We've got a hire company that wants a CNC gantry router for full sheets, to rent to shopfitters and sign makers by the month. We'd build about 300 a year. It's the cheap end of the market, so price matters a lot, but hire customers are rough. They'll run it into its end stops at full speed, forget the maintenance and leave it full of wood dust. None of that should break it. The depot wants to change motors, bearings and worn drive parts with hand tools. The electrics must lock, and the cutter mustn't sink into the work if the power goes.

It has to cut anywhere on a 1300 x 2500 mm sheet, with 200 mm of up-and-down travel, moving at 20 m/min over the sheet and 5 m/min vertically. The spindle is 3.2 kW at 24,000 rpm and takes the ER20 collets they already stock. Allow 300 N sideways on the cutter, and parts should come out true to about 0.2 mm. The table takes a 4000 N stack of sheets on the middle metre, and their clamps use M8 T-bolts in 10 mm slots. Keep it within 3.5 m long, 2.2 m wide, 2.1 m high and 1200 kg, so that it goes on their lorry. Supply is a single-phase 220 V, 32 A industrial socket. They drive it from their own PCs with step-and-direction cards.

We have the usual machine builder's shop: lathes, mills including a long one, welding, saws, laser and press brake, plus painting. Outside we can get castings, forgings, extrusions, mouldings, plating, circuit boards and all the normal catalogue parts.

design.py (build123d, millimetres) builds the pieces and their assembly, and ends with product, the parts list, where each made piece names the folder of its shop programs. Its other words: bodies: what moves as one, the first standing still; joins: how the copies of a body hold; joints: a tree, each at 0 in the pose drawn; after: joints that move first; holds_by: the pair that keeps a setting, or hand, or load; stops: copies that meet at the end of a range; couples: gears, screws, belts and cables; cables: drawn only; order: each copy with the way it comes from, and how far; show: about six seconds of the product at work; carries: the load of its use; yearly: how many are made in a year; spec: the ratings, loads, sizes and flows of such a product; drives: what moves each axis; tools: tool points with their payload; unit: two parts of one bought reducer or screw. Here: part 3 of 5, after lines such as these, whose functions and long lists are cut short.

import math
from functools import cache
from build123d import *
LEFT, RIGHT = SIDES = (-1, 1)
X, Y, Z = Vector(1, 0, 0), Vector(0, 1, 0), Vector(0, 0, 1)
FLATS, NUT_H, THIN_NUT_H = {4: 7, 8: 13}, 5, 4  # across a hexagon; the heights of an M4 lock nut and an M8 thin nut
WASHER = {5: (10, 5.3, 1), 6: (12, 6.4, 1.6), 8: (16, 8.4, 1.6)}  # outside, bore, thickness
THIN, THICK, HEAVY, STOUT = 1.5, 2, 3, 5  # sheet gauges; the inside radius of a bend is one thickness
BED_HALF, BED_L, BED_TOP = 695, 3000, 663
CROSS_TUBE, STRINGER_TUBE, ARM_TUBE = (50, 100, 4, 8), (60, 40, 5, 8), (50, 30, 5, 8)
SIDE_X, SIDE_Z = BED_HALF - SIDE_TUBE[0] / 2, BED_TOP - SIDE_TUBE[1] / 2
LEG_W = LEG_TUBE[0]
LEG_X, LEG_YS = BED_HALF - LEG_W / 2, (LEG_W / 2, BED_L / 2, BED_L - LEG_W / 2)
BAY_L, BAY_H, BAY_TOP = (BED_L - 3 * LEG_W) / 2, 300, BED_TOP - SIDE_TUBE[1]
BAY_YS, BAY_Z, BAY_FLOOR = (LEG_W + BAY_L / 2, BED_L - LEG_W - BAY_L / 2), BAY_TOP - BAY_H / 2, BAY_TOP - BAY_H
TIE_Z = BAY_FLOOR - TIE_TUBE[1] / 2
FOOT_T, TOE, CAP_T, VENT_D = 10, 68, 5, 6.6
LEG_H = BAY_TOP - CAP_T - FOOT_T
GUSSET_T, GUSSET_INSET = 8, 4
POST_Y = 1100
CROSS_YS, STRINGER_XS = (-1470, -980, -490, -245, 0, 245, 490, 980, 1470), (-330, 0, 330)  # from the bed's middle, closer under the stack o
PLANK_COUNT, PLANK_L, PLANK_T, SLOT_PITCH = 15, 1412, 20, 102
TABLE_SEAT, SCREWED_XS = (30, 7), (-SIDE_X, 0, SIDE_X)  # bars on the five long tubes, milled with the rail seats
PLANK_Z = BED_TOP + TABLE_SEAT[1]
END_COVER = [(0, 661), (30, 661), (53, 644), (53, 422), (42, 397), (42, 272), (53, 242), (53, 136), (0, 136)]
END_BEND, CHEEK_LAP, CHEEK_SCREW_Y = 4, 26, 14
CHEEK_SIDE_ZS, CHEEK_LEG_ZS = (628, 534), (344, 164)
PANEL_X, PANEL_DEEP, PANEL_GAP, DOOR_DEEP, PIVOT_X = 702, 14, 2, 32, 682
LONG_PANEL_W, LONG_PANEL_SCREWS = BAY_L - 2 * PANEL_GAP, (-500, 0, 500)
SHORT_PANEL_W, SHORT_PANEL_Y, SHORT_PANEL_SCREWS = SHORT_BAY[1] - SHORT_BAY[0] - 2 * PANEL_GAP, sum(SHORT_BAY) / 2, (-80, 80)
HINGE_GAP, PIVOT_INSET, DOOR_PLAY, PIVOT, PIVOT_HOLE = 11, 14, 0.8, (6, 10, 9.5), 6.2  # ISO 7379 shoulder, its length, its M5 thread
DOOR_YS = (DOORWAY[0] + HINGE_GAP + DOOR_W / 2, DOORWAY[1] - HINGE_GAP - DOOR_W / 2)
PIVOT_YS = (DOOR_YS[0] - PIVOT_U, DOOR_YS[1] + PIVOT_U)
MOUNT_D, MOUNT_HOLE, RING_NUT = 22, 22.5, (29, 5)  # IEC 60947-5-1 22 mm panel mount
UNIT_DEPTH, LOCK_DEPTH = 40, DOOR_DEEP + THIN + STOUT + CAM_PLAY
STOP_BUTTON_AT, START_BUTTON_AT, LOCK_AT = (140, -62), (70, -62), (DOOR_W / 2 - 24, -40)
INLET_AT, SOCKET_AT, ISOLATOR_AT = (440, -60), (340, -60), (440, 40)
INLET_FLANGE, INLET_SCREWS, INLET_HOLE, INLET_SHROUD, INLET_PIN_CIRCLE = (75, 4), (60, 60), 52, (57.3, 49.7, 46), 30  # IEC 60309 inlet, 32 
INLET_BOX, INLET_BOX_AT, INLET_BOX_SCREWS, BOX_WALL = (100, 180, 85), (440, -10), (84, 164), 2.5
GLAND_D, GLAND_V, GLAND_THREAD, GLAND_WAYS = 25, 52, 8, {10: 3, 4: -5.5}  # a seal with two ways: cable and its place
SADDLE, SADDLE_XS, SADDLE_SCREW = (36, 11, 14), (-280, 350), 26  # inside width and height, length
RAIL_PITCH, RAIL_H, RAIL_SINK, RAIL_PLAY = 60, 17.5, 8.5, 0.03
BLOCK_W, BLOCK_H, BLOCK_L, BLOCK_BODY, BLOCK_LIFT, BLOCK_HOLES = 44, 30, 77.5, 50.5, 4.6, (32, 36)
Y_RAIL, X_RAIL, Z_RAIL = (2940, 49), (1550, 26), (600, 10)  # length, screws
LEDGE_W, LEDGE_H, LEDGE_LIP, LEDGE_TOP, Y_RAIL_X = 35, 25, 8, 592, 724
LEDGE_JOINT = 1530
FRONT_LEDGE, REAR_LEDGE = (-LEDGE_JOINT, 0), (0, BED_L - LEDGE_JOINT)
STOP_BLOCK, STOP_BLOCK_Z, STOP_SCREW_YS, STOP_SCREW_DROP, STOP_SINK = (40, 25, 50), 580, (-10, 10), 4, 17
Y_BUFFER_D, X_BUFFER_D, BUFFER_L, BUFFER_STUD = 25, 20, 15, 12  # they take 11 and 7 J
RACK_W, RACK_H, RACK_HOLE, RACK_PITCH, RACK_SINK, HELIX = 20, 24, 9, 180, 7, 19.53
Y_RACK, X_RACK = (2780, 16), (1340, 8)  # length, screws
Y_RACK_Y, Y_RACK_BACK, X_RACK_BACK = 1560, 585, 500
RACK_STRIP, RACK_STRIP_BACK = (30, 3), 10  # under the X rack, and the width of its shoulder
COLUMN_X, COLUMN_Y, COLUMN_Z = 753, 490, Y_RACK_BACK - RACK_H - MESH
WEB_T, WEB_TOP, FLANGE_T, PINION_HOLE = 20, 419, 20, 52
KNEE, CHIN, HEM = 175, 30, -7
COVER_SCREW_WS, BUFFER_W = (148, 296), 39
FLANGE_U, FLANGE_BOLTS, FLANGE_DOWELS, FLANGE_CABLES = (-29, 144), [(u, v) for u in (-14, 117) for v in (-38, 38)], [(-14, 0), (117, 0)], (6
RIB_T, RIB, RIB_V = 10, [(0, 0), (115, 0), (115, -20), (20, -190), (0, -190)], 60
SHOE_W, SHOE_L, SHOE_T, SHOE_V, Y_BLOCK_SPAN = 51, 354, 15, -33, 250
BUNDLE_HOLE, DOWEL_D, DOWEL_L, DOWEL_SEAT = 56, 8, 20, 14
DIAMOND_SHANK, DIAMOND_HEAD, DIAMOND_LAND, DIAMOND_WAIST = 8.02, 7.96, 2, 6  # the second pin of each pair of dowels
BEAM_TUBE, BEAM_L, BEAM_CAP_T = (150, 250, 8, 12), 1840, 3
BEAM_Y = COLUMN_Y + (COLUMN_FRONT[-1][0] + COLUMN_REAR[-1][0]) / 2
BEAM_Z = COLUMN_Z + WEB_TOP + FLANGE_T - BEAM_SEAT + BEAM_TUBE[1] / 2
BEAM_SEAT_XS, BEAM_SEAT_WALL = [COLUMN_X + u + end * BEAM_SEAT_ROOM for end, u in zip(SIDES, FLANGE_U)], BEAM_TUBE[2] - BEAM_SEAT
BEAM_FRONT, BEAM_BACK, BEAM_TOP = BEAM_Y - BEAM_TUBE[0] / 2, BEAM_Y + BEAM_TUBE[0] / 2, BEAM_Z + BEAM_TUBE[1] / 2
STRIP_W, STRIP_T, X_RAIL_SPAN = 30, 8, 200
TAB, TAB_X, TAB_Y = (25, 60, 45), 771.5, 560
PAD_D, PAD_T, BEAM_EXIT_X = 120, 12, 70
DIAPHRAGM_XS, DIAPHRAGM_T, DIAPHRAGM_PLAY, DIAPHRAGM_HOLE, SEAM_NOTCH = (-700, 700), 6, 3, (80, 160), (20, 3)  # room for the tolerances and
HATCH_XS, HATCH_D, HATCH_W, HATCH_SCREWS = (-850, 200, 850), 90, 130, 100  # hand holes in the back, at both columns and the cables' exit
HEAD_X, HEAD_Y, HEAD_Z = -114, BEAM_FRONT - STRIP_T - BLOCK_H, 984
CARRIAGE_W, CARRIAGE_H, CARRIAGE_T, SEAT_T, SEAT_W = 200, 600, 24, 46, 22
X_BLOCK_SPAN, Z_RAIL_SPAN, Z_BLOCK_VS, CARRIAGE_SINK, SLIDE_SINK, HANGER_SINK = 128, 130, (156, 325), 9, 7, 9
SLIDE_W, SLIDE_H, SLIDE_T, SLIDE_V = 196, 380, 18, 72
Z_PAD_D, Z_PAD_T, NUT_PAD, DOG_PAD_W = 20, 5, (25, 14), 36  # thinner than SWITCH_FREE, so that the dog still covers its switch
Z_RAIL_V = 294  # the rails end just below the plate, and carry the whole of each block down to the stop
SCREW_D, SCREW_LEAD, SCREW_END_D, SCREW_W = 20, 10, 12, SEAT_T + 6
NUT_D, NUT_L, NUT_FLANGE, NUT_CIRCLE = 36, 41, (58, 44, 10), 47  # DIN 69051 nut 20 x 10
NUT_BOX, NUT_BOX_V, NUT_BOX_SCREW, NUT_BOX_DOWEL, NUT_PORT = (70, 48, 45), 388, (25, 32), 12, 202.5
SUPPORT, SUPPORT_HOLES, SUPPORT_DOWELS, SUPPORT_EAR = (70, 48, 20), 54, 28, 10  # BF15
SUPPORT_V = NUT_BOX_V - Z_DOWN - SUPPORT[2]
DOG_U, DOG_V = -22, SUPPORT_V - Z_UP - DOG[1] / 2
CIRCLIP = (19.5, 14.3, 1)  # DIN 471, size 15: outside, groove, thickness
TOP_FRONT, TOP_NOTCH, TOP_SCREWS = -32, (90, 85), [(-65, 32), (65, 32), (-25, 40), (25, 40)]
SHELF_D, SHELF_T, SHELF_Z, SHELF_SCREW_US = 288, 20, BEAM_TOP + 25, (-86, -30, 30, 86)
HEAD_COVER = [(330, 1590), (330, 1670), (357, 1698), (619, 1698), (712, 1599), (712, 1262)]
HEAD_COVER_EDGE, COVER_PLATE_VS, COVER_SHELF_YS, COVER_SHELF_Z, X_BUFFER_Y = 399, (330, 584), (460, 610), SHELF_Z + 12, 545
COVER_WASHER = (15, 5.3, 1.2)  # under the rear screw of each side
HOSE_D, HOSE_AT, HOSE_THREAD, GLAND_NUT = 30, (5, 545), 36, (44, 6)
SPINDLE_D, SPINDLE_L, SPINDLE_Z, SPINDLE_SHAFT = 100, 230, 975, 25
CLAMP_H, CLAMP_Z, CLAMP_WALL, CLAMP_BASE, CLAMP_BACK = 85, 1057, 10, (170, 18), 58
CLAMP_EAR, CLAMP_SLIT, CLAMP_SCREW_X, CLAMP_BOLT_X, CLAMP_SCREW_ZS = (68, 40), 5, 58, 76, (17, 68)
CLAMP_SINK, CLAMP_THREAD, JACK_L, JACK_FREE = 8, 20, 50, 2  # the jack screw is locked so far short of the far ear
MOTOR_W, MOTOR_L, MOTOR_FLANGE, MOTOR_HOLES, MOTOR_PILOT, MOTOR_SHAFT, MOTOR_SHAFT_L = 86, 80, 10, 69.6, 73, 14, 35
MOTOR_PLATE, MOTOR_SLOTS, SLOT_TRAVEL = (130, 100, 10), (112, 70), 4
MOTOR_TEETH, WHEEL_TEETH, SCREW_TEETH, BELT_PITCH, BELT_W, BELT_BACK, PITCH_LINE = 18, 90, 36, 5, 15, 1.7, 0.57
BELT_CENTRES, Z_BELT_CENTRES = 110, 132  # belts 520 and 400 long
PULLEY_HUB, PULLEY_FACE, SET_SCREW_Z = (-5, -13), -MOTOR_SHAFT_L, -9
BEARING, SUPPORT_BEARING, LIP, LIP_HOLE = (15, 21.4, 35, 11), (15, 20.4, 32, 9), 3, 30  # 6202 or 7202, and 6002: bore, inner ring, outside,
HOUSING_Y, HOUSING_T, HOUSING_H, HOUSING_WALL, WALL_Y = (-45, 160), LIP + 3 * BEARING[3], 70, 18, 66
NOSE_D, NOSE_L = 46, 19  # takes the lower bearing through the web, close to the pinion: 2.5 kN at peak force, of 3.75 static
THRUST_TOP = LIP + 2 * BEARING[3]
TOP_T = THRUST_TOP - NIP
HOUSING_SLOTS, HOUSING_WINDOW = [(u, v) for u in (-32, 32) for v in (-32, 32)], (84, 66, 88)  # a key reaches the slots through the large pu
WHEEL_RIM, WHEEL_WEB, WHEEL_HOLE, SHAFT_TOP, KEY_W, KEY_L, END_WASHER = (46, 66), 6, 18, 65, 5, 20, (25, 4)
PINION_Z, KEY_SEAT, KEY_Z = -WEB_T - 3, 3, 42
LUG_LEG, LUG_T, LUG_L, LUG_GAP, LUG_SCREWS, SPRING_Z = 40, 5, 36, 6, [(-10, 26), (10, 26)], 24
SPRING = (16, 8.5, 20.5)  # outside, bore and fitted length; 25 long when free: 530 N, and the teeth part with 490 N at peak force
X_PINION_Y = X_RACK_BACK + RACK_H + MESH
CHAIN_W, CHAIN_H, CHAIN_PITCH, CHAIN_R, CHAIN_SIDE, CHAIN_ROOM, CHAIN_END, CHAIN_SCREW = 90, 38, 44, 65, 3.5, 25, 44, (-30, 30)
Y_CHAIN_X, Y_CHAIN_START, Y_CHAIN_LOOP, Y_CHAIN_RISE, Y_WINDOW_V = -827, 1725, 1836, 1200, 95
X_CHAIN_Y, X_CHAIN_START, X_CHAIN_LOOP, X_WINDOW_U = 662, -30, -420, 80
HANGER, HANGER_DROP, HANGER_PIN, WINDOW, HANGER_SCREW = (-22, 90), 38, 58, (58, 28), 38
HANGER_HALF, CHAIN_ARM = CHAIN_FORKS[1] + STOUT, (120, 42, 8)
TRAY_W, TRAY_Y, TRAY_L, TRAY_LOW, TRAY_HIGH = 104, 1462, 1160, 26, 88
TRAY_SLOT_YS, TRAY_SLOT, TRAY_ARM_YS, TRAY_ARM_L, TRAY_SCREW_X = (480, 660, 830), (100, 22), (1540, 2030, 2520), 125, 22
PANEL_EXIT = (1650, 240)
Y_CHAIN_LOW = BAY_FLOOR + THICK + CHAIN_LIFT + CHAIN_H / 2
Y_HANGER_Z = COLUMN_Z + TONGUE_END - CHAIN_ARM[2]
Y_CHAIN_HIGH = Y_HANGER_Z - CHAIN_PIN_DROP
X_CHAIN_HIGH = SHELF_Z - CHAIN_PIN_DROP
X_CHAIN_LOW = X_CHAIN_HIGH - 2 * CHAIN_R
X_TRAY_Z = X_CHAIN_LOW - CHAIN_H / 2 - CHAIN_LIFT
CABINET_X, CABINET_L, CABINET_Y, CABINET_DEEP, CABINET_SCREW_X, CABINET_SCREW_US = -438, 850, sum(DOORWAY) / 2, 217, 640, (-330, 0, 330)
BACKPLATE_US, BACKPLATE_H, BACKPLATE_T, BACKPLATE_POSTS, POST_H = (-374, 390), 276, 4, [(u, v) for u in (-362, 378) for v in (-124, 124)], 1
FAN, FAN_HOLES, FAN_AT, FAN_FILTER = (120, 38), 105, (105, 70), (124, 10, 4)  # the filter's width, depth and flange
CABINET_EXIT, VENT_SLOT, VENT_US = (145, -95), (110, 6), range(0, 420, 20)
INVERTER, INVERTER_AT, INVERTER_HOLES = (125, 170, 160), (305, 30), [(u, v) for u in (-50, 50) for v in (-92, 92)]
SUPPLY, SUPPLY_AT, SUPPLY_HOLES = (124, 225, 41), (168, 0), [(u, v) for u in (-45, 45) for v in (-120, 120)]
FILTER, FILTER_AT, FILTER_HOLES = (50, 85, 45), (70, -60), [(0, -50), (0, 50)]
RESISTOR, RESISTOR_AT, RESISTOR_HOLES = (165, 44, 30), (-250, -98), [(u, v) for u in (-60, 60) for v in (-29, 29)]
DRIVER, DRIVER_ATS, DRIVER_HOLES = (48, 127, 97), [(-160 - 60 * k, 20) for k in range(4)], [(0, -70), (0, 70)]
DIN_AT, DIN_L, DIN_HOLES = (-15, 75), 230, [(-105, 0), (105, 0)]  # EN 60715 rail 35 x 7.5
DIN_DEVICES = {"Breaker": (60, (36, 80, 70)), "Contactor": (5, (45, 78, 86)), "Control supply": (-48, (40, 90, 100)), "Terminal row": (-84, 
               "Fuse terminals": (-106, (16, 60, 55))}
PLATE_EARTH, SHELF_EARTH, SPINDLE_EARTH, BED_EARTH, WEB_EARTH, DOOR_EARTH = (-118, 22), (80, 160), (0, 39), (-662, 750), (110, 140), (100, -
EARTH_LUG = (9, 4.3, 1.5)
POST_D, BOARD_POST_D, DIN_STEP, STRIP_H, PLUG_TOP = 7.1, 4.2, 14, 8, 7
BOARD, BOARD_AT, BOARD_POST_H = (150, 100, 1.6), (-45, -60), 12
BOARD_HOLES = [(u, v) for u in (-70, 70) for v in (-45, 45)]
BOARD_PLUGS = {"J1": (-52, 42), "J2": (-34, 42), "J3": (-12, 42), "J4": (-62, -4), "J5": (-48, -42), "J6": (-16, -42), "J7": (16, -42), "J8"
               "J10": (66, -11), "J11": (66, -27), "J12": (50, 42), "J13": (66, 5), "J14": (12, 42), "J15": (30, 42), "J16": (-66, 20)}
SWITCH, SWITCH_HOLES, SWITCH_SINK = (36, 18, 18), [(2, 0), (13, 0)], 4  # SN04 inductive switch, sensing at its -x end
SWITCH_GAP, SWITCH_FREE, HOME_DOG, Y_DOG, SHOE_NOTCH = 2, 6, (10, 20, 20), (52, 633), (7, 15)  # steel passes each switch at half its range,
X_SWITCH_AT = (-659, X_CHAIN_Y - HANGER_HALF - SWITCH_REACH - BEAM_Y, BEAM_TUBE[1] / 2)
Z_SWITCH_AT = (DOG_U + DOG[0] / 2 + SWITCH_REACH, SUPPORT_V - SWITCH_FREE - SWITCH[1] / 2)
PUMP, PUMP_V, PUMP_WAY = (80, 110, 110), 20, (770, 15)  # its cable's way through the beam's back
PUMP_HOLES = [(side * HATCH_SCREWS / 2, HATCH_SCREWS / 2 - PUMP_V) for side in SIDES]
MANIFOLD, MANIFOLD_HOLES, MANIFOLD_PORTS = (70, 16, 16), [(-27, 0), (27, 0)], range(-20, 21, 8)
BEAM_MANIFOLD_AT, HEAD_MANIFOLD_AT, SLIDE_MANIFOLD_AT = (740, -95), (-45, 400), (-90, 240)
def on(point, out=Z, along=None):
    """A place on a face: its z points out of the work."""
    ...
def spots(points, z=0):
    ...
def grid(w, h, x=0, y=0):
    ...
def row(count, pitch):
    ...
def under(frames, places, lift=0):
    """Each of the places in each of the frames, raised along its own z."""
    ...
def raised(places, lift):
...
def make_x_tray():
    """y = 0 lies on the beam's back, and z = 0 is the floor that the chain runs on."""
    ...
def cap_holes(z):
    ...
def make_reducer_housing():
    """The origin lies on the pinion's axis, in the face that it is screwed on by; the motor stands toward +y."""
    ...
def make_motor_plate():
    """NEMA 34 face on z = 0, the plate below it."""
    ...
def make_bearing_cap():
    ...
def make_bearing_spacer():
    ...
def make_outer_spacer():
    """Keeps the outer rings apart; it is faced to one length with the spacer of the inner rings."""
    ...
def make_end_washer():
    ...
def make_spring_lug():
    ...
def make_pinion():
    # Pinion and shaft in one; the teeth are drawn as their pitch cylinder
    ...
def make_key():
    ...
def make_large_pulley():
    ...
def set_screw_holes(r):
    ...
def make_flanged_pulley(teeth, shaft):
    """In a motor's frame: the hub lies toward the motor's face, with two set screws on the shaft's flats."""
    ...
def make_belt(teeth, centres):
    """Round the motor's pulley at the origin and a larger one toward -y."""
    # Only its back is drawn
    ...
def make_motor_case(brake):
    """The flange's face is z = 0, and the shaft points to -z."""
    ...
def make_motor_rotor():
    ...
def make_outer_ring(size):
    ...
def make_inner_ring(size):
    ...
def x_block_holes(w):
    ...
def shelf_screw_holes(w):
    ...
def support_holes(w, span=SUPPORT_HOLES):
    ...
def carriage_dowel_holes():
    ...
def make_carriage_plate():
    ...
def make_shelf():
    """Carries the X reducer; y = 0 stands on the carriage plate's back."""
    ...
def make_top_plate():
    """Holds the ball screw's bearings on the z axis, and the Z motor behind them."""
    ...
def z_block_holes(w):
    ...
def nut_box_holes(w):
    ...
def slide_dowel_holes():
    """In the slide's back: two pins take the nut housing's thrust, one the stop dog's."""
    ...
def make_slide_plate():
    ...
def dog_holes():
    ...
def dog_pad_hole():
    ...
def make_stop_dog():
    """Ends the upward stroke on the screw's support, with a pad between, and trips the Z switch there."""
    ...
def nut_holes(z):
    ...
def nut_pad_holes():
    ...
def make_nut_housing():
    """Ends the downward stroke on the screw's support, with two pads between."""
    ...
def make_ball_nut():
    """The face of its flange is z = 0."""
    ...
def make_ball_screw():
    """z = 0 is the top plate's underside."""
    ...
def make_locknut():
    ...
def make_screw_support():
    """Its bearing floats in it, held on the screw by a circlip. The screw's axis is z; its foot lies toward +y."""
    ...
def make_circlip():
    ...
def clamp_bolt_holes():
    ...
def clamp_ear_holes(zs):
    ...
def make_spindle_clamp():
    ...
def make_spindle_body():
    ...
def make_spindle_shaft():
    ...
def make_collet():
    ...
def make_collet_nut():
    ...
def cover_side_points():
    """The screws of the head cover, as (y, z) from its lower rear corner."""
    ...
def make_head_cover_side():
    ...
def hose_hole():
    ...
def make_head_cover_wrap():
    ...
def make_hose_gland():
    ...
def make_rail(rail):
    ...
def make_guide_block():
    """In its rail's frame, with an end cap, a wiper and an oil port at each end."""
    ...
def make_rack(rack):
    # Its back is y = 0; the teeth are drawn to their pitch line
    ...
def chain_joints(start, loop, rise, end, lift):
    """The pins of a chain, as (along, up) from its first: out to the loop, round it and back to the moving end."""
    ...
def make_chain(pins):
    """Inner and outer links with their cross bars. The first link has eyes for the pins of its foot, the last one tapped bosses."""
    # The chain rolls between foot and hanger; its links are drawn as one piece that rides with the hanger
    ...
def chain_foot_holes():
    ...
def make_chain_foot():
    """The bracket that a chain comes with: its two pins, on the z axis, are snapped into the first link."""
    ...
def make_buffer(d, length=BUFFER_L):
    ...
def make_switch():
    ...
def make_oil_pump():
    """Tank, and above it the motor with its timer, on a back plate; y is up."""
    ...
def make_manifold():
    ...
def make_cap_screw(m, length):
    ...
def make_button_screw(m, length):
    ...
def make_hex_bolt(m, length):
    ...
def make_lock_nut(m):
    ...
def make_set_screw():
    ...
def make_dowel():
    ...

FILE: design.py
def make_diamond_pin():
    """A round shank, and a head that is relieved toward its fellow dowel, along x."""
    shank, head, neck = DIAMOND_SHANK / 2, DIAMOND_HEAD / 2, DOWEL_L / 2 - 1
    with BuildPart() as part:
        turned([(0, 0), (shank - 0.8, 0), (shank, 0.8), (shank, neck), (head, neck), (head, DOWEL_L - 0.8), (head - 0.8, DOWEL_L), (0, DOWEL_L)])
        for side in SIDES:
            flank = [(DIAMOND_LAND / 2, head), (DIAMOND_WAIST / 2, 0), (DIAMOND_LAND / 2, -head), (DOWEL_D, -head), (DOWEL_D, head)]
            prism([(side * x, y) for x, y in flank], Plane.XY, neck, DOWEL_L, Mode.SUBTRACT)
    return part.part


# ---------------------------------------------------------------- where the pieces stand

FLIP, HALF_TURN, UPRIGHT, ACROSS = Rot(180, 0, 0), Rot(0, 0, 180), Rot(90, 0, 0), Location(Plane.YZ)
outward = {LEFT: HALF_TURN, RIGHT: Rot(0, 0, 0)}

feet = [Pos(side * LEG_X, y, 0) * outward[side] for side in SIDES for y in LEG_YS]
leg_middle = FOOT_T + LEG_H / 2
corner_legs = [Pos(side * LEG_X, LEG_YS[k], leg_middle) * turn for side, k, turn in ((LEFT, 0, Rot(0, 180, 0)), (LEFT, 2, HALF_TURN), (RIGHT, 0, Rot(0, 0, 0)), (RIGHT, 2, FLIP))]
gussets = under(feet, [Pos(LEG_W / 2, y, FOOT_T) * UPRIGHT for y in row(2, LEG_W - GUSSET_T - 2 * GUSSET_INSET)])
side_ties = [Pos(side * SIDE_X, BAY_YS[bay], TIE_Z) * outward[-side] for side, bay in ((LEFT, 1), (RIGHT, 0), (RIGHT, 1))]
stringer_z = BED_TOP - STRINGER_TUBE[1] / 2
cross_members = [Pos(0, BED_L / 2 + y, BED_TOP - STRINGER_TUBE[1] - CROSS_TUBE[1] / 2) for y in CROSS_YS]
ledges = {side: Pos(side * BED_HALF, LEDGE_JOINT, LEDGE_TOP) for side in SIDES}
gutters = [Pos(side * SIDE_X, BED_L / 2, BED_TOP) * outward[side] for side in SIDES]
y_rails = [Pos(side * Y_RAIL_X, BED_L / 2, LEDGE_TOP) for side in SIDES]
y_racks = [on((side * (BED_HALF + LEDGE_W), Y_RACK_Y, Y_RACK_BACK), X * side, Y * -side) for side in SIDES]
stop_blocks = [on((side * (BED_HALF + LEDGE_W), BED_L / 2 + y, STOP_BLOCK_Z), X * side, Y * side) for side in SIDES for y in row(2, BED_L - STOP_BLOCK[0])]
planks = [Pos(0, BED_L / 2 + y, PLANK_Z) for y in row(PLANK_COUNT, 2 * SLOT_PITCH)]
end_covers = [Pos(0, 0, END_COVER[-1][1]), Pos(0, BED_L, END_COVER[-1][1]) * HALF_TURN]
cheeks = under(end_covers, [Pos(side * (BED_HALF + THICK / 2), 0, 0) * ACROSS for side in SIDES])
cheek_screws = [on((side * (BED_HALF + THICK), y, z), X * side) for side in SIDES for y in (CHEEK_SCREW_Y, BED_L - CHEEK_SCREW_Y) for z in CHEEK_SIDE_ZS + CHEEK_LEG_ZS]


def bay(side, y):
    return on((side * PANEL_X, y, BAY_Z), X * side, Y * side)


cable_panel, inlet_panel, long_panel, short_panel = bay(LEFT, BAY_YS[1]), bay(RIGHT, BAY_YS[0]), bay(RIGHT, BAY_YS[1]), bay(LEFT, SHORT_PANEL_Y)
button_door, lock_door = (bay(LEFT, y) * Pos(0, -DOOR_PLAY / 2) for y in DOOR_YS)
panels = [(short_panel, SHORT_PANEL_SCREWS), *((panel, LONG_PANEL_SCREWS) for panel in (cable_panel, inlet_panel, long_panel))]
panel_screws = [panel * hole for panel, us in panels for hole in panel_holes(us)]
panel_lugs = [panel * on((u, end * BAY_H / 2, -THIN), X * -end, -Z) for panel, us in panels for end in SIDES for u in us]
door_pivots = [on((-PIVOT_X, y, z), way) for y in PIVOT_YS for z, way in ((BAY_FLOOR, Z), (BAY_TOP, -Z))]
panel_units = [button_door * Pos(*STOP_BUTTON_AT), button_door * Pos(*START_BUTTON_AT), lock_door * Pos(*LOCK_AT), *under([inlet_panel], spots([SOCKET_AT, ISOLATOR_AT]))]
mains_inlet = inlet_panel * Pos(*INLET_AT)
saddles = spots([(x, LEG_YS[1]) for x in SADDLE_XS], BAY_FLOOR)
inlet_box = inlet_panel * Pos(*INLET_BOX_AT, -THIN) * FLIP
cable_gland = inlet_box * Pos(0, -GLAND_V, INLET_BOX[2])
y_tray = Pos(Y_CHAIN_X, TRAY_Y, BAY_FLOOR)
y_chain = Pos(Y_CHAIN_X, Y_CHAIN_START, Y_CHAIN_LOW) * ACROSS
x_chain = on((X_CHAIN_START, X_CHAIN_Y, X_CHAIN_LOW), Y, -X)
y_links = chain_joints(Y_CHAIN_START, Y_CHAIN_LOOP, Y_CHAIN_RISE, COLUMN_Y + Y_WINDOW_V + HANGER_PIN, Y_CHAIN_HIGH - Y_CHAIN_LOW - 2 * CHAIN_R)
x_links = chain_joints(-X_CHAIN_START, -X_CHAIN_LOOP, -X_CHAIN_LOOP - 2 * CHAIN_PITCH, HANGER_PIN - HEAD_X - X_WINDOW_U, 0)

cabinet = on((CABINET_X, CABINET_Y, BAY_Z), -X, -Y)
fan_wall = cabinet * on((THICK - CABINET_L / 2, 0, 0), -X, Z)
fan = fan_wall * Pos(*FAN_AT) * FLIP
fan_filter = fan_wall * Pos(*FAN_AT, THICK)
backplate = cabinet * Pos(0, 0, POST_H + BACKPLATE_T)
board = backplate * Pos(*BOARD_AT, BOARD_POST_H - BACKPLATE_T)
din_places = {name: backplate * Pos(u, DIN_AT[1]) for name, (u, _) in DIN_DEVICES.items()}

columns = {side: Pos(side * COLUMN_X, COLUMN_Y, COLUMN_Z) for side in SIDES}
flanges = [Pos(side * COLUMN_X, BEAM_Y, COLUMN_Z + WEB_TOP) * outward[side] for side in SIDES]
shoes = [Pos(side * COLUMN_X, COLUMN_Y + SHOE_V, LEDGE_TOP + BLOCK_H) * outward[side] for side in SIDES]
y_blocks = [Pos(side * Y_RAIL_X, COLUMN_Y + SHOE_V + y, LEDGE_TOP) for side in SIDES for y in row(2, Y_BLOCK_SPAN)]
column_screws = [place for side in SIDES for place in under([columns[side]], column_edge_holes(side, [*COVER_SCREW_WS, WEB_TOP + FLANGE_T / 2]), THIN)]
y_buffers = [place for side in SIDES for place in under([columns[side]], buffer_holes(side), THIN)]
y_hanger = Pos(Y_CHAIN_X, COLUMN_Y + Y_WINDOW_V, Y_HANGER_Z)
beam = Pos(0, BEAM_Y, BEAM_Z)
x_rails = [on((0, BEAM_FRONT - STRIP_T, BEAM_Z + z), -Y, Z) for z in row(2, X_RAIL_SPAN)]
x_blocks = under(x_rails, [Pos(0, -HEAD_X - u, 0) for u in row(2, X_BLOCK_SPAN)])
x_rack = Pos(0, X_RACK_BACK, BEAM_TOP + RACK_STRIP[1])
x_tray = Pos(0, BEAM_BACK, X_TRAY_Z)
hatches = [beam * on_beam_back(x, 0) for x in HATCH_XS]
pump = hatches[-1] * Pos(0, PUMP_V, THICK)

head = on((HEAD_X, HEAD_Y, HEAD_Z), -Y, X)
slide = head * Pos(0, SLIDE_V, SEAT_T + BLOCK_H)
z_rails = [head * Pos(u, Z_RAIL_V, SEAT_T) for u in row(2, Z_RAIL_SPAN)]
z_blocks = [head * Pos(u, SLIDE_V + v, SEAT_T) for u in row(2, Z_RAIL_SPAN) for v in Z_BLOCK_VS]
shelf = Pos(HEAD_X, HEAD_Y, SHELF_Z)
x_hanger = Pos(HEAD_X + X_WINDOW_U, X_CHAIN_Y, SHELF_Z) * Rot(0, 0, 90)
screw_foot = Pos(HEAD_X, HEAD_Y - SCREW_W, HEAD_Z)
top_plate, support, nut_housing = raised([screw_foot], CARRIAGE_H) + raised([screw_foot], SUPPORT_V) + raised([screw_foot], NUT_BOX_V)
support_bearing = support * Pos(0, 0, SUPPORT[2] - SUPPORT_BEARING[3])
screw_pulley = top_plate * Pos(0, 0, TOP_T - PULLEY_FACE - PULLEY_HUB[1])
dog = slide * Pos(DOG_U, DOG_V - SLIDE_V, 0) * Rot(0, 180, 0)
z_pads = under([nut_housing], nut_pad_holes()) + [dog * dog_pad_hole()]
TOOL_Y = HEAD_Y - SEAT_T - BLOCK_H - SLIDE_T - CLAMP_BACK
spindle, clamp = Pos(HEAD_X, TOOL_Y, SPINDLE_Z), Pos(HEAD_X, TOOL_Y, CLAMP_Z)
head_cover = Pos(HEAD_X, *HEAD_COVER[-1])
head_cover_holes = [[head_cover * on((side * (CARRIAGE_W / 2 + THIN), y, z), X * side) for side in SIDES] for y, z in cover_side_points()]
cover_washers = head_cover_holes[-1]
head_cover_screws = [hole for pair in head_cover_holes[:-1] for hole in pair] + raised(cover_washers, COVER_WASHER[2])
x_buffers = [on((HEAD_X + side * (CARRIAGE_W / 2 + THIN), X_BUFFER_Y, COVER_SHELF_Z), X * side) for side in SIDES]
hose_gland = head_cover * hose_hole()
jack_seat = clamp * clamp_ear_holes([CLAMP_H / 2])[0]
manifolds = [beam * on_beam_back(*BEAM_MANIFOLD_AT), head * on((*HEAD_MANIFOLD_AT, 0), -Z, X), slide * on((*SLIDE_MANIFOLD_AT, 0), -Z, Y)]

# The home switches are 1 left Y, 2 X, 3 Z, 4 right Y; dowels and diamond pins are 1 and 2 beam, 3 screw support, 4 top plate, 5 nut housing, and dowel 6 is the stop dog's
switches = [shoes[0] * shoe_switch_at(1), beam * on(X_SWITCH_AT, Z, -Y), head * Pos(*Z_SWITCH_AT, CARRIAGE_T), shoes[1] * shoe_switch_at(-1)]
locating_pins = (under(flanges, spots(FLANGE_DOWELS, FLANGE_T + BEAM_SEAT_WALL - DOWEL_L))
                 + under([head], carriage_dowel_holes(), -DOWEL_L / 2) + under([slide], slide_dowel_holes(), -DOWEL_L / 2))
dowels, diamond_pins = locating_pins[::2], locating_pins[1::2]

# The earth points are 1 backplate, 2 head, 3 spindle, 4 bed, 5 gantry, 6 inlet panel, 7 button door, 8 lock door; their seats stay bare
tapped_earths = [backplate * Pos(*PLATE_EARTH), shelf * Pos(*SHELF_EARTH, SHELF_T), spindle * Pos(*SPINDLE_EARTH, SPINDLE_L), Pos(*BED_EARTH, BAY_FLOOR),
                 columns[LEFT] * on((-WEB_T, *WEB_EARTH), -X)]
earth_bolts = [inlet_panel * Pos(*INLET_BOX_AT), button_door * door_earth_hole(1), lock_door * door_earth_hole(-1)]
bolted_earths = under(earth_bolts, [FLIP], THIN)
earth_lugs = tapped_earths + bolted_earths

# The drives are numbered 1 left Y, 2 right Y, 3 X, 4 Z
reducers = [on((side * (COLUMN_X + WEB_T), COLUMN_Y, COLUMN_Z), X * side, Y * side) for side in SIDES] + [Pos(HEAD_X, X_PINION_Y, SHELF_Z + SHELF_T)]

motors = under(reducers, [Pos(0, BELT_CENTRES, HOUSING_H + MOTOR_PLATE[2])]) + [top_plate * Pos(0, Z_BELT_CENTRES, TOP_T) * Rot(0, 180, 0)]
motor_cases = [motor * Rot(0, 0, turn) for motor, turn in zip(motors, (180, 0, 0, 180))]
reducer_washers = under(reducers, spots(HOUSING_SLOTS, HOUSING_T))
plate_washers = under(motors[:3], spots(grid(*MOTOR_SLOTS))) + under([motors[3] * FLIP], spots(grid(*MOTOR_SLOTS), MOTOR_PLATE[2]))
bearings = under(reducers, [Pos(0, 0, LIP - NOSE_L), Pos(0, 0, HOUSING_T - BEARING[3])])
thrust_bearings = under([top_plate], [Pos(0, 0, LIP), Pos(0, 0, LIP + BEARING[3])])
bearing_caps = raised(reducers, HOUSING_T) + raised([top_plate], THRUST_TOP)
lugs = [reducer * lug_at(end) for reducer, end in zip(reducers, (1, 1, -1))]
springs = under(lugs, [on((0, LUG_T, SPRING_Z), Y)])
set_screws = under(motors, set_screw_holes(MOTOR_SHAFT / 2 + 5)) + under([screw_pulley], set_screw_holes(SCREW_END_D / 2 + 5))

# Screws by their job: standard, size, length and places. On all that moves they go in with medium thread locker; the earth screws and the jack screw go in dry
SCREWS = {
    "Y rail screw": ("ISO4762", 5, 20, under(y_rails, rail_holes(Y_RAIL, RAIL_H - RAIL_SINK))),
    "X rail screw": ("ISO4762", 5, 16, under(x_rails, rail_holes(X_RAIL, RAIL_H - RAIL_SINK))),
    "Z rail screw": ("ISO4762", 5, 20, under(z_rails, rail_holes(Z_RAIL, RAIL_H - RAIL_SINK))),
    "Y rack screw": ("ISO4762", 6, 25, under(y_racks, rack_holes(Y_RACK), -RACK_SINK)),
    "X rack screw": ("ISO4762", 6, 25, under([x_rack], rack_holes(X_RACK), -RACK_SINK)),
    "Stop screw": ("ISO4762", 6, 45, under(stop_blocks, stop_block_holes(), -STOP_SINK)),
    "Plank screw": ("ISO7380", 5, 10, under(planks, plank_holes())),
    "Gutter screw": ("ISO7380", 5, 8, under(gutters, gutter_holes(RIGHT, THICK))),
    "Cheek screw": ("ISO7380", 5, 8, cheek_screws),
    "Panel screw": ("ISO7380", 5, 12, panel_screws),
    "Inlet screw": ("ISO7380", 4, 12, under([mains_inlet], inlet_holes(INLET_FLANGE[1]))),
    "Box screw": ("ISO7380", 4, 10, under([inlet_box], inlet_box_holes(), THIN)),
    "Saddle screw": ("ISO7380", 4, 8, under(saddles, saddle_holes(THICK))),
    "Cam screw": ("ISO7380", 4, 8, [panel_units[2] * on((0, 0, -LOCK_DEPTH - HEAVY), -Z)]),
    "Tray screw": ("ISO7380", 5, 8, under([y_tray], tray_holes()) + under([x_tray], x_tray_holes())),
    "Chain screw": ("ISO7380", 5, 8, under([y_chain, x_chain], chain_foot_holes(), THICK)),
    "Chain pin": ("ISO7380", 5, 16, under([y_hanger, x_hanger], chain_pin_holes())),
    "Cabinet screw": ("ISO7380", 5, 8, under([cabinet], cabinet_holes(CABINET_SCREW_US[::2]))),
    "Bar screw": ("ISO7380", 5, 16, under([cabinet], cabinet_holes([0]), STOUT)),
    "Backplate screw": ("ISO7380", 5, 10, under([backplate], spots(BACKPLATE_POSTS))),
    "Device screw": ("ISO7380", 4, 6, under([backplate], device_holes(THICK)) + under([backplate * Pos(*DIN_AT)], spots(DIN_HOLES, 1))),
    "Board screw": ("ISO7380", 3, 6, under([board], spots(BOARD_HOLES, BOARD[2]))),
    "Fan screw": ("ISO4762", 4, 50, under([fan_filter], spots(grid(FAN_HOLES, FAN_HOLES), FAN_FILTER[2]))),
    "Shoe screw": ("ISO4762", 5, 20, under(shoes, shoe_holes())),
    "Beam bolt": ("ISO4762", 12, 40, under(flanges, [place * FLIP for place in spots(FLANGE_BOLTS)])),
    "Column cover screw": ("ISO4762", 5, 10, column_screws),
    "Arm screw": ("ISO7380", 5, 16, under([y_hanger], hanger_holes(CHAIN_ARM[2]))),
    "Hatch screw": ("ISO7380", 5, 10, under(hatches[:-1], hatch_holes(THICK)) + under(hatches[-1:], hatch_holes(THICK)[::2])),
    "Pump screw": ("ISO4762", 5, 12, under([pump], spots(PUMP_HOLES, HEAVY))),
    "Carriage screw": ("ISO4762", 5, 20, under([head], x_block_holes(CARRIAGE_T - CARRIAGE_SINK))),
    "Shelf screw": ("ISO4762", 8, 30, under([head], shelf_screw_holes(CARRIAGE_T - CARRIAGE_SINK))),
    "Hanger screw": ("ISO7380", 5, 16, under([x_hanger], hanger_holes(SHELF_T - HANGER_SINK))),
    "Top plate screw": ("ISO4762", 8, 30, under([top_plate], spots(TOP_SCREWS, TOP_T - CARRIAGE_SINK))),
    "Support screw": ("ISO4762", 6, 50, under([head], support_holes(SCREW_W + SUPPORT_EAR))),
    "Ball nut screw": ("ISO4762", 6, 20, under([nut_housing], nut_holes(NUT_BOX[2] + NUT_FLANGE[2]))),
    "Nut housing screw": ("ISO4762", 6, 20, under([slide], nut_box_holes(SLIDE_T - SLIDE_SINK))),
    "Slide screw": ("ISO4762", 5, 16, under([slide], z_block_holes(SLIDE_T - SLIDE_SINK))),
    "Dog screw": ("ISO4762", 6, 55, under([dog], dog_holes(), -SLIDE_SINK)),
    "Clamp bolt": ("ISO4762", 8, 35, under([clamp], clamp_bolt_holes())),
    "Clamp screw": ("ISO4762", 8, 50, under([clamp], clamp_ear_holes(CLAMP_SCREW_ZS), -CLAMP_SINK)),
    "Jack screw": ("ISO4017", 8, JACK_L, raised([jack_seat], JACK_L + JACK_FREE - CLAMP_EAR[1] - CLAMP_SLIT / 2)),
    "Head cover screw": ("ISO4762", 5, 10, head_cover_screws),
    "Manifold screw": ("ISO4762", 4, 25, under(manifolds, spots(MANIFOLD_HOLES, MANIFOLD[2]))),
    "Switch screw": ("ISO4762", 3, 20, under(switches, spots(SWITCH_HOLES, SWITCH[2] - SWITCH_SINK))),
    "Earth screw": ("ISO7380", 4, 8, raised(tapped_earths, EARTH_LUG[2])),
    "Earth bolt": ("ISO7380", 4, 10, earth_bolts),
    "Reducer screw": ("ISO7380", 8, 50, raised(reducer_washers, WASHER[8][2])),
    "Cap screw": ("ISO7380", 4, 12, under(bearing_caps, cap_holes(STOUT))),
    "Pulley screw": ("ISO4762", 6, 16, raised(reducers, WHEEL_RIM[1] + END_WASHER[1])),
    "Motor screw": ("ISO4762", 5, 20, under(motors, spots(grid(MOTOR_HOLES, MOTOR_HOLES), MOTOR_FLANGE))),
    "Motor plate screw": ("ISO4762", 6, 20, raised(plate_washers, WASHER[6][2])),
    "Lug screw": ("ISO4762", 5, 16, under(lugs, spots(LUG_SCREWS, LUG_T))),
    "Spring bolt": ("ISO4017", 8, 50, raised(springs, SPRING[2] + WASHER[8][2])),
}


def screws(job):
    standard, m, length, places = SCREWS[job]
    return stand({"ISO4762": make_cap_screw, "ISO7380": make_button_screw, "ISO4017": make_hex_bolt}[standard](m, length), places)


def stand(piece, places):
    return [place * piece for place in places]


if __name__ == "__main__":
    assembly = Compound(children=[
        *stand(make_foot_plate(), feet),  # Foot plate
        *stand(make_gusset(), gussets),  # Gusset
        *stand(make_leg(True), corner_legs),  # Corner leg
        *stand(make_leg(False), raised(feet[1::3], leg_middle)),  # Middle leg
        *stand(make_leg_cap(), raised(feet, FOOT_T + LEG_H)),  # Leg cap
        Pos(-SIDE_X, BAY_YS[0], TIE_Z) * make_side_tie(True),  # Cabinet tie-1
        *stand(make_side_tie(False), side_ties),  # Side tie
        *stand(make_cross_tie(False), [Pos(0, y, TIE_Z) for y in LEG_YS[::2]]),  # Cross tie
        Pos(0, LEG_YS[1], TIE_Z) * make_cross_tie(True),  # Middle tie-1
        *stand(make_cable_saddle(), saddles),  # Cable saddle
        Pos(-SIDE_X, POST_Y, BAY_Z) * Rot(0, -90, 0) * make_door_post(),  # Door post-1
        Pos(-SIDE_X, BED_L / 2, SIDE_Z) * make_side_member(LEFT),  # Left side member-1
        Pos(SIDE_X, BED_L / 2, SIDE_Z) * make_side_member(RIGHT),  # Right side member-1
        *stand(make_cross_member(), cross_members),  # Cross member
        *stand(make_stringer(False), [Pos(x, BED_L / 2, stringer_z) for x in STRINGER_XS if x]),  # Stringer
        Pos(0, BED_L / 2, stringer_z) * make_stringer(True),  # Middle stringer-1
        *stand(make_table_seat(True), [Pos(x, BED_L / 2, PLANK_Z) * outward[end] for x in SCREWED_XS for end in SIDES]),  # Table seat
        *stand(make_table_seat(False), [Pos(x, BED_L / 2, PLANK_Z) * outward[end] for x in STRINGER_XS if x for end in SIDES]),  # Table rest
        ledges[LEFT] * make_ledge(LEFT, FRONT_LEDGE),  # Left front ledge-1
        ledges[LEFT] * make_ledge(LEFT, REAR_LEDGE),  # Left rear ledge-1
        ledges[RIGHT] * make_ledge(RIGHT, FRONT_LEDGE),  # Right front ledge-1
        ledges[RIGHT] * make_ledge(RIGHT, REAR_LEDGE),  # Right rear ledge-1
        *stand(make_panel_lug(), panel_lugs),  # Panel lug
        *stand(make_tray_arm(), [Pos(-BED_HALF - TRAY_ARM_L / 2, y, BAY_FLOOR - ARM_TUBE[1] / 2) for y in TRAY_ARM_YS]),  # Tray arm
        *stand(make_home_dog(), [Pos(side * (BED_HALF + HOME_DOG[0] / 2), *Y_DOG) * outward[side] for side in SIDES]),  # Home dog
        *stand(make_rail(Y_RAIL), y_rails),  # Y rail
        *stand(make_rack(Y_RACK), y_racks),  # Y rack
        *stand(make_stop_block(), stop_blocks),  # Stop block
        *stand(make_gutter(), gutters),  # Gutter
        *stand(make_plank(), planks),  # Plank
        *stand(make_end_cover(), end_covers),  # End cover
        *stand(make_cheek(), cheeks),  # Cheek
        cable_panel * make_cable_panel(),  # Cable panel-1
        cable_panel * Pos(BAY_YS[1] - PANEL_EXIT[0], PANEL_EXIT[1] - BAY_Z, -THIN) * make_grommet(*WINDOW, THIN),  # Panel grommet-1
        inlet_panel * make_inlet_panel(),  # Inlet panel-1
        inlet_box * make_inlet_box(),  # Inlet box-1
        cable_gland * make_cable_gland(),  # Cable gland-1
        long_panel * make_long_panel(),  # Long panel-1
        short_panel * make_short_panel(),  # Short panel-1
        button_door * make_button_door(),  # Button door-1
        lock_door * make_lock_door(),  # Lock door-1
        *stand(make_ring(*WASHER[6]), door_pivots),  # Door washer
        *stand(make_door_pivot(), door_pivots),  # Door pivot
        panel_units[0] * make_panel_unit([(14, 0), (14, 8), (11, 8), (11, 14), (16, 14), (16, 21), (11, 25)], UNIT_DEPTH),  # Stop button-1
        panel_units[1] * make_panel_unit([(14.5, 0), (14.5, 9), (11, 9), (11, 12)], UNIT_DEPTH),  # Start button-1
        panel_units[2] * make_door_lock(),  # Door lock-1
        panel_units[2] * make_lock_plug(),  # Lock plug-1
        panel_units[2] * make_door_key(),  # Door key-1
        mains_inlet * make_mains_inlet(),  # Mains inlet-1
        *stand(make_lock_nut(4), under([mains_inlet * FLIP], inlet_holes(THIN))),  # Inlet nut
        panel_units[3] * make_panel_unit([(14, 0), (14, 3), (11, 3), (11, 12)], UNIT_DEPTH),  # Control socket-1
        panel_units[4] * make_isolator(),  # Isolator-1
        *stand(make_ring_nut(MOUNT_D, *RING_NUT), raised(panel_units, -THIN - RING_NUT[1])),  # Ring nut
        panel_units[2] * Pos(0, 0, -LOCK_DEPTH - HEAVY) * make_lock_cam(),  # Lock cam-1
        y_tray * make_y_tray(),  # Y tray-1
        *stand(make_chain_foot(), [y_chain, x_chain]),  # Chain foot
        y_chain * make_chain(y_links),  # Y chain-1
        cabinet * make_cabinet(),  # Cabinet-1
        cabinet * on((CABINET_L / 2, 0, 0), -X, Z) * make_cabinet_end(False),  # Cabinet end-1
        fan_wall * make_cabinet_end(True),  # Fan wall-1
        fan * make_fan(),  # Fan-1
        fan_filter * make_fan_filter(),  # Fan filter-1
        *stand(make_lock_nut(4), under([fan], spots(grid(FAN_HOLES, FAN_HOLES), FAN[1]))),  # Fan nut
        fan_wall * Pos(*CABINET_EXIT) * make_grommet(WINDOW[0], 2 * WINDOW[1], THICK),  # Cabinet grommet-1
        *stand(make_ring(*WASHER[5]), under([cabinet], cabinet_holes(), -THICK - WASHER[5][2])),  # Cabinet washer
        cabinet * make_door_bar(),  # Door bar-1
        *stand(make_ring(POST_D, 5, POST_H), under([cabinet], spots(BACKPLATE_POSTS))),  # Backplate post
        backplate * make_backplate(),  # Backplate-1
        backplate * Pos(*INVERTER_AT) * make_device(INVERTER, INVERTER_HOLES, 10),  # Inverter-1
        backplate * Pos(*SUPPLY_AT) * make_device(SUPPLY, SUPPLY_HOLES, 10),  # Motor supply-1
        backplate * Pos(*FILTER_AT) * make_device(FILTER, FILTER_HOLES, 0),  # Mains filter-1
        backplate * Pos(*RESISTOR_AT) * make_device(RESISTOR, RESISTOR_HOLES, 0),  # Braking resistor-1
        *stand(make_device(DRIVER, DRIVER_HOLES, 4), under([backplate], spots(DRIVER_ATS))),  # Stepper driver
        backplate * Pos(*DIN_AT) * make_din_rail(),  # DIN rail-1
        din_places["Breaker"] * make_din_device("Breaker"),  # Breaker-1
        din_places["Contactor"] * make_din_device("Contactor"),  # Contactor-1
        din_places["Control supply"] * make_din_device("Control supply"),  # Control supply-1
        din_places["Terminal row"] * make_din_device("Terminal row"),  # Terminal row-1
        din_places["Fuse terminals"] * make_din_device("Fuse terminals"),  # Fuse terminals-1
        *stand(make_ring(BOARD_POST_D, 3, BOARD_POST_H), under([board], spots(BOARD_HOLES, -BOARD_POST_H))),  # Board post
        board * make_terminal_board(),  # Terminal board-1
        *stand(make_guide_block(), y_blocks),  # Y block
        *stand(make_column_shoe(), shoes),  # Column shoe
        columns[LEFT] * Pos(-WEB_T, 0, 0) * make_column_web(LEFT),  # Left web-1
        columns[RIGHT] * make_column_web(RIGHT),  # Right web-1
        *stand(make_pinion_guard(), [columns[side] * outward[side] for side in SIDES]),  # Pinion guard
        y_hanger * make_chain_arm(),  # Chain arm-1
        *stand(make_column_flange(), flanges),  # Column flange
        *stand(make_column_rib(), under(flanges, [Pos(WEB_T, v, 0) * UPRIGHT for v in row(2, 2 * RIB_V)])),  # Column rib
        *stand(make_dowel(), dowels),  # Dowel
        *stand(make_diamond_pin(), diamond_pins),  # Diamond pin
        columns[LEFT] * make_cover_wall(LEFT, -1),  # Left cover front-1
        columns[LEFT] * make_cover_wall(LEFT, 1),  # Left cover rear-1
        columns[LEFT] * make_cover_wrap(LEFT),  # Left cover wrap-1
        columns[LEFT] * HALF_TURN * make_skirt(True),  # Left skirt-1
        columns[RIGHT] * make_cover_wall(RIGHT, -1),  # Right cover front-1
        columns[RIGHT] * make_cover_wall(RIGHT, 1),  # Right cover rear-1
        columns[RIGHT] * make_cover_wrap(RIGHT),  # Right cover wrap-1
        columns[RIGHT] * make_skirt(False),  # Right skirt-1
        *stand(make_chain_hanger(), [y_hanger, x_hanger]),  # Chain hanger
        *stand(make_buffer(Y_BUFFER_D), y_buffers),  # Y buffer
        *stand(make_buffer(X_BUFFER_D), x_buffers),  # X buffer
        beam * make_beam(),  # Beam-1
        on((BEAM_EXIT_X, BEAM_BACK, X_CHAIN_LOW), Y) * make_round_grommet(BEAM_TUBE[2]),  # Beam grommet-1
        *stand(make_round_grommet(FLANGE_T + BEAM_SEAT_WALL + PAD_T), under(flanges, [Pos(*FLANGE_CABLES) * FLIP])),  # Column grommet
        *stand(make_beam_hatch(), hatches),  # Beam hatch
        *stand(make_diaphragm(), [beam * Pos(x, 0, 0) * ACROSS for x in DIAPHRAGM_XS]),  # Diaphragm
        *stand(make_beam_pad(), raised(flanges, FLANGE_T + BEAM_SEAT_WALL)),  # Beam pad
        *stand(make_beam_cap(), [beam * Pos(x, 0, 0) * ACROSS for x in row(2, BEAM_L + BEAM_CAP_T)]),  # Beam cap
        *stand(make_rail_strip(), x_rails),  # Rail strip
        x_rack * Rot(0, 0, 90) * make_rack_strip(),  # Rack strip-1
        *stand(make_beam_tab(), [Pos(x, TAB_Y, BEAM_TOP) for x in row(2, 2 * TAB_X + TAB[0])]),  # Beam tab
        *stand(make_rail(X_RAIL), x_rails),  # X rail
        x_rack * make_rack(X_RACK),  # X rack-1
        x_tray * make_x_tray(),  # X tray-1
        x_chain * make_chain(x_links),  # X chain-1
        pump * make_oil_pump(),  # Oil pump-1
        *stand(make_guide_block(), x_blocks),  # X block
        head * make_carriage_plate(),  # Carriage plate-1
        shelf * make_shelf(),  # Shelf-1
        top_plate * make_top_plate(),  # Top plate-1
        *stand(make_manifold(), manifolds),  # Oil manifold
        *stand(make_switch(), switches),  # Home switch
        *stand(make_rail(Z_RAIL), z_rails),  # Z rail
        support * make_screw_support(),  # Screw support-1
        support_bearing * make_outer_ring(SUPPORT_BEARING),  # Support bearing outer-1
        support_bearing * make_inner_ring(SUPPORT_BEARING),  # Support bearing inner-1
        support_bearing * Pos(0, 0, -CIRCLIP[2]) * make_circlip(),  # Circlip-1
        *stand(make_outer_ring(BEARING), thrust_bearings),  # Thrust bearing outer
        *stand(make_inner_ring(BEARING), thrust_bearings),  # Thrust bearing inner
        top_plate * make_ball_screw(),  # Ball screw-1
        top_plate * Pos(0, 0, THRUST_TOP) * make_locknut(),  # Locknut-1
        screw_pulley * make_flanged_pulley(SCREW_TEETH, SCREW_END_D),  # Screw pulley-1
        motors[3] * make_belt(SCREW_TEETH, Z_BELT_CENTRES),  # Z belt-1
        head_cover * make_head_cover_wrap(),  # Head cover wrap-1
        *stand(make_head_cover_side(), [head_cover * Pos(x, 0, 0) * ACROSS for x in row(2, CARRIAGE_W + THIN)]),  # Head cover side
        *stand(make_ring(*COVER_WASHER), cover_washers),  # Cover washer
        hose_gland * make_hose_gland(),  # Hose gland-1
        hose_gland * Pos(0, 0, -THIN - GLAND_NUT[1]) * make_ring_nut(HOSE_THREAD, *GLAND_NUT),  # Gland nut-1
        *stand(make_guide_block(), z_blocks),  # Z block
        slide * make_slide_plate(),  # Slide plate-1
        dog * make_stop_dog(),  # Stop dog-1
        *stand(make_buffer(Z_PAD_D, Z_PAD_T), z_pads),  # Z pad
        nut_housing * make_nut_housing(),  # Nut housing-1
        nut_housing * Pos(0, 0, NUT_BOX[2]) * make_ball_nut(),  # Ball nut-1
        clamp * make_spindle_clamp(),  # Spindle clamp-1
        jack_seat * make_ring_nut(8, FLATS[8], THIN_NUT_H),  # Jack nut-1
        spindle * make_spindle_body(),  # Spindle body-1
        spindle * make_spindle_shaft(),  # Spindle shaft-1
        spindle * make_collet(),  # Collet-1
        spindle * make_collet_nut(),  # Collet nut-1
        *stand(make_reducer_housing(), reducers),  # Reducer housing
        *stand(make_outer_ring(BEARING), bearings),  # Bearing outer
        *stand(make_inner_ring(BEARING), bearings),  # Bearing inner

        *stand(make_bearing_spacer(), raised(reducers, LIP + BEARING[3] - NOSE_L)),  # Bearing spacer
        *stand(make_outer_spacer(), raised(reducers, LIP + BEARING[3] - NOSE_L)),  # Outer spacer
        *stand(make_bearing_cap(), bearing_caps),  # Bearing cap
        *stand(make_pinion(), reducers),  # Pinion
        *stand(make_key(), under(reducers, [Pos(BEARING[0] / 2 - KEY_SEAT + KEY_W / 2, 0, KEY_Z)])),  # Key
        *stand(make_large_pulley(), reducers),  # Large pulley
        *stand(make_end_washer(), raised(reducers, WHEEL_RIM[1])),  # End washer
        *stand(make_motor_plate(), motors),  # Motor plate
        *stand(make_motor_case(False), motor_cases[:3]),  # Motor case
        *stand(make_motor_rotor(), motors[:3]),  # Motor rotor
        motor_cases[3] * make_motor_case(True),  # Brake motor case-1
        motors[3] * make_motor_rotor(),  # Brake motor rotor-1
        *stand(make_flanged_pulley(MOTOR_TEETH, MOTOR_SHAFT), motors),  # Motor pulley
        *stand(make_set_screw(), set_screws),  # Set screw
        *stand(make_belt(WHEEL_TEETH, BELT_CENTRES), motors[:3]),  # Belt
        *stand(make_spring_lug(), lugs),  # Spring lug
        *stand(make_ring(*SPRING), springs),  # Mesh spring
        *stand(make_ring(*WASHER[8]), raised(springs, SPRING[2])),  # Spring washer
        *stand(make_ring(*WASHER[8]), reducer_washers),  # Reducer washer
        *stand(make_ring(*WASHER[6]), plate_washers),  # Motor plate washer
        *stand(make_ring(*EARTH_LUG), earth_lugs),  # Earth lug
        *stand(make_lock_nut(4), raised(bolted_earths, EARTH_LUG[2])),  # Earth nut
        *screws("Y rail screw"),  # Y rail screw
        *screws("X rail screw"),  # X rail screw
        *screws("Z rail screw"),  # Z rail screw
        *screws("Y rack screw"),  # Y rack screw
        *screws("X rack screw"),  # X rack screw
        *screws("Stop screw"),  # Stop screw
        *screws("Plank screw"),  # Plank screw
        *screws("Gutter screw"),  # Gutter screw
        *screws("Cheek screw"),  # Cheek screw
        *screws("Panel screw"),  # Panel screw
        *screws("Inlet screw"),  # Inlet screw
        *screws("Box screw"),  # Box screw
        *screws("Saddle screw"),  # Saddle screw
        *screws("Cam screw"),  # Cam screw
        *screws("Tray screw"),  # Tray screw
        *screws("Chain screw"),  # Chain screw
        *screws("Chain pin"),  # Chain pin
        *screws("Cabinet screw"),  # Cabinet screw
        *screws("Bar screw"),  # Bar screw
        *screws("Backplate screw"),  # Backplate screw
        *screws("Device screw"),  # Device screw
        *screws("Board screw"),  # Board screw
        *screws("Fan screw"),  # Fan screw
        *screws("Shoe screw"),  # Shoe screw
        *screws("Beam bolt"),  # Beam bolt
        *screws("Column cover screw"),  # Column cover screw
        *screws("Arm screw"),  # Arm screw
        *screws("Hatch screw"),  # Hatch screw
        *screws("Pump screw"),  # Pump screw
        *screws("Carriage screw"),  # Carriage screw
        *screws("Shelf screw"),  # Shelf screw
        *screws("Hanger screw"),  # Hanger screw
        *screws("Top plate screw"),  # Top plate screw
        *screws("Support screw"),  # Support screw
        *screws("Ball nut screw"),  # Ball nut screw
        *screws("Nut housing screw"),  # Nut housing screw
        *screws("Slide screw"),  # Slide screw
        *screws("Dog screw"),  # Dog screw
        *screws("Clamp bolt"),  # Clamp bolt
        *screws("Clamp screw"),  # Clamp screw
        *screws("Jack screw"),  # Jack screw
        *screws("Head cover screw"),  # Head cover screw
        *screws("Manifold screw"),  # Manifold screw
        *screws("Switch screw"),  # Switch screw
        *screws("Earth screw"),  # Earth screw
        *screws("Earth bolt"),  # Earth bolt
        *screws("Reducer screw"),  # Reducer screw
        *screws("Cap screw"),  # Cap screw
        *screws("Pulley screw"),  # Pulley screw
        *screws("Motor screw"),  # Motor screw
        *screws("Motor plate screw"),  # Motor plate screw
        *screws("Lug screw"),  # Lug screw
        *screws("Spring bolt"),  # Spring bolt
    ])


# ---------------------------------------------------------------- cables

def corners(body, *points, radius=None):
    return [(body, Vector(point), radius) for point in points]


def point(place, x=0, y=0, z=0):
    return (place * Pos(x, y, z)).position


def lane(trunk, wide, a, b):
    """The corners of one cable in a bundle, a across it and b through it."""
    legs = [(q[1] - p[1]).normalized() for p, q in zip(trunk, trunk[1:])]
    offset, out = wide * a + wide.cross(legs[0]) * b, []
    for (body, spot, radius), before, after in zip(trunk, legs[:1] + legs, legs + legs[-1:]):
        mitre = (before + after).normalized()
        inward = radius and offset.dot((after - before * after.dot(before)).normalized()) if before.get_angle(after) > 1 else 0
        out.append((body, spot + offset - before * (offset.dot(mitre) / before.dot(mitre)), radius and radius - inward))
        offset -= mitre * (2 * offset.dot(mitre))
    return out


def cable(d, finish, way):
    """A cable along the corners of its way, each rounded to 3.5 diameters or its own radius."""
    legs = [q[1] - p[1] for p, q in zip(way, way[1:])]
    backs = [0] + [(radius or 3.5 * d) * math.tan(math.radians(a.get_angle(b)) / 2) for (_, _, radius), a, b in zip(way[1:], legs, legs[1:])] + [0]
    room = [min(1, (leg.length - 2) / max(p + q, 1)) for leg, p, q in zip(legs, backs, backs[1:])]
    through = [(way[0][0], way[0][1], legs[0])]
    for k, (body, spot, _) in enumerate(way[1:-1], 1):
        back = backs[k] * min(room[k - 1], room[k])
        if back > 1:
            through.append((body, spot - legs[k - 1].normalized() * back, legs[k - 1]))
        through.append((body, spot + legs[k].normalized() * back, legs[k]))
    through.append((way[-1][0], way[-1][1], legs[-1]))
    return {"d": d, "finish": finish, "through": [[body, [round(v, 1) for v in spot], [round(v, 3) for v in leg.normalized()]] for body, spot, leg in through]}


def terminal(name, k=0):
    """A terminal on the backplate: a board's plug, screw k of a device's strip, or a DIN device's upper (1) or lower (-1) row."""
    if name in BOARD_PLUGS:
        return point(board, *BOARD_PLUGS[name], BOARD[2] + PLUG_TOP)
    if name in DIN_DEVICES:
        _, h, d = DIN_DEVICES[name][1]
        return point(din_places[name], 0, k * h * 0.38, d - DIN_STEP)
    at, (_, h, d) = {"Inverter": (INVERTER_AT, INVERTER), "Supply": (SUPPLY_AT, SUPPLY), "Filter": (FILTER_AT, FILTER), "Resistor": (RESISTOR_AT, RESISTOR),
                     **{n + 1: (at, DRIVER) for n, at in enumerate(DRIVER_ATS)}}[name]
    return point(backplate, at[0] + 14 * k, at[1] - h / 2 + 11, d + STRIP_H)


def out_to(spot, w):
    """Straight out from a terminal, to w in front of the backplate."""
    return corners("bed", spot, (backplate.position.X - w, spot.Y, spot.Z))


def jumper(d, finish, a, b, w):
    return cable(d, finish, out_to(a, w) + out_to(b, w)[::-1])


exit_x, exit_y, exit_z = point(fan_wall, *CABINET_EXIT)
hanger_y, loop_y, loop_x, riser_x = COLUMN_Y + Y_WINDOW_V, Y_CHAIN_LOOP + CHAIN_R - 2, X_CHAIN_LOOP - CHAIN_R + 2, COLUMN_X + FLANGE_CABLES[0]
Y_TRUNK = (corners("bed", (exit_x, exit_y - 30, exit_z - 13), (exit_x, exit_y + 110, exit_z - 13), (-430, 1330, PANEL_EXIT[1]), (-430, *PANEL_EXIT),
                   (Y_CHAIN_X, *PANEL_EXIT), (Y_CHAIN_X, Y_CHAIN_START, Y_CHAIN_LOW))
           + corners("gantry", (Y_CHAIN_X, loop_y, Y_CHAIN_LOW), (Y_CHAIN_X, loop_y, Y_CHAIN_LOW + 2 * CHAIN_R), radius=CHAIN_R)
           + corners("gantry", *[(Y_CHAIN_X, y, Y_CHAIN_LOW + 2 * CHAIN_R) for y in (Y_CHAIN_RISE + CHAIN_PITCH, Y_CHAIN_RISE)])
           + corners("gantry", (Y_CHAIN_X, hanger_y + HANGER_PIN + CHAIN_PITCH, Y_CHAIN_HIGH), (Y_CHAIN_X, hanger_y, Y_CHAIN_HIGH), (Y_CHAIN_X, hanger_y, COLUMN_Z + KNEE),
                     (-riser_x, BEAM_Y, COLUMN_Z + WEB_TOP - 60), (-riser_x, BEAM_Y, BEAM_Z), (DIAPHRAGM_XS[0] + 60, BEAM_Y, BEAM_Z)))
X_TRUNK = (corners("gantry", (-100, BEAM_Y, X_CHAIN_LOW), (BEAM_EXIT_X, BEAM_Y, X_CHAIN_LOW), (BEAM_EXIT_X, X_CHAIN_Y, X_CHAIN_LOW))
           + corners("carriage", (loop_x, X_CHAIN_Y, X_CHAIN_LOW), (loop_x, X_CHAIN_Y, X_CHAIN_HIGH), radius=CHAIN_R)
           + corners("carriage", (HEAD_X + X_WINDOW_U, X_CHAIN_Y, X_CHAIN_HIGH), (HEAD_X + X_WINDOW_U, X_CHAIN_Y, SHELF_Z + 110)))
AT_TRAY, AT_COLUMN = 5, 12  # the corners of the Y trunk where the water tubes join it, and where it has left the chain
LANES = {"spindle": (-17, 4.5), 1: (-7.5, 4.5), 2: (1, 4.5), 3: (9.5, 4.5), 4: (18, 4.5), "water 1": (-16, -5), "water 2": (-7.5, -5), "X home": (0, -5),
         "Z home": (4.5, -5), "Y home": (9, -5), "earth": (13.5, -5), "brake": (18, -5), "right Y home": (22.5, -5), "oil pump": (-22.5, -5), "oil": (1, 4.5)}
HOSE = (corners("carriage", point(hose_gland, z=8), point(hose_gland, z=58), (HEAD_X + 22, 490, 1781), (HEAD_X + 58, 430, 1785), (HEAD_X + 104, 340, 1741),
                (HEAD_X + 152, 250, 1655), (HEAD_X + 189, 182, 1562), radius=400)
        + corners("slide", (HEAD_X + 190, 152, 1494), (HEAD_X + 142, 132, 1438), (HEAD_X + 86, 126, 1394), (HEAD_X + 36, 158, 1343), (HEAD_X + 2, 226, 1284), radius=400))


def to_gantry(name, stop=None):
    return lane(Y_TRUNK, X, *LANES[name])[:stop]


def to_head(name, start=0):
    return to_gantry(name)[start:] + lane(X_TRUNK, Y, *LANES[name])


def in_head(*points):
    return corners("carriage", *[(HEAD_X + u, y, z) for u, y, z in points])


def through_hose(a, b):
    """From the head's shelf nearly to the hose's mouth."""
    gland = point(hose_gland)
    rise = corners("carriage", (HEAD_X + 70, 620, 1490), gland + Vector(0, 38, -125), gland + Vector(0, 38, -85), gland + Vector(0, 0, -35))
    return lane(rise + HOSE, X, a, b)[:-1]
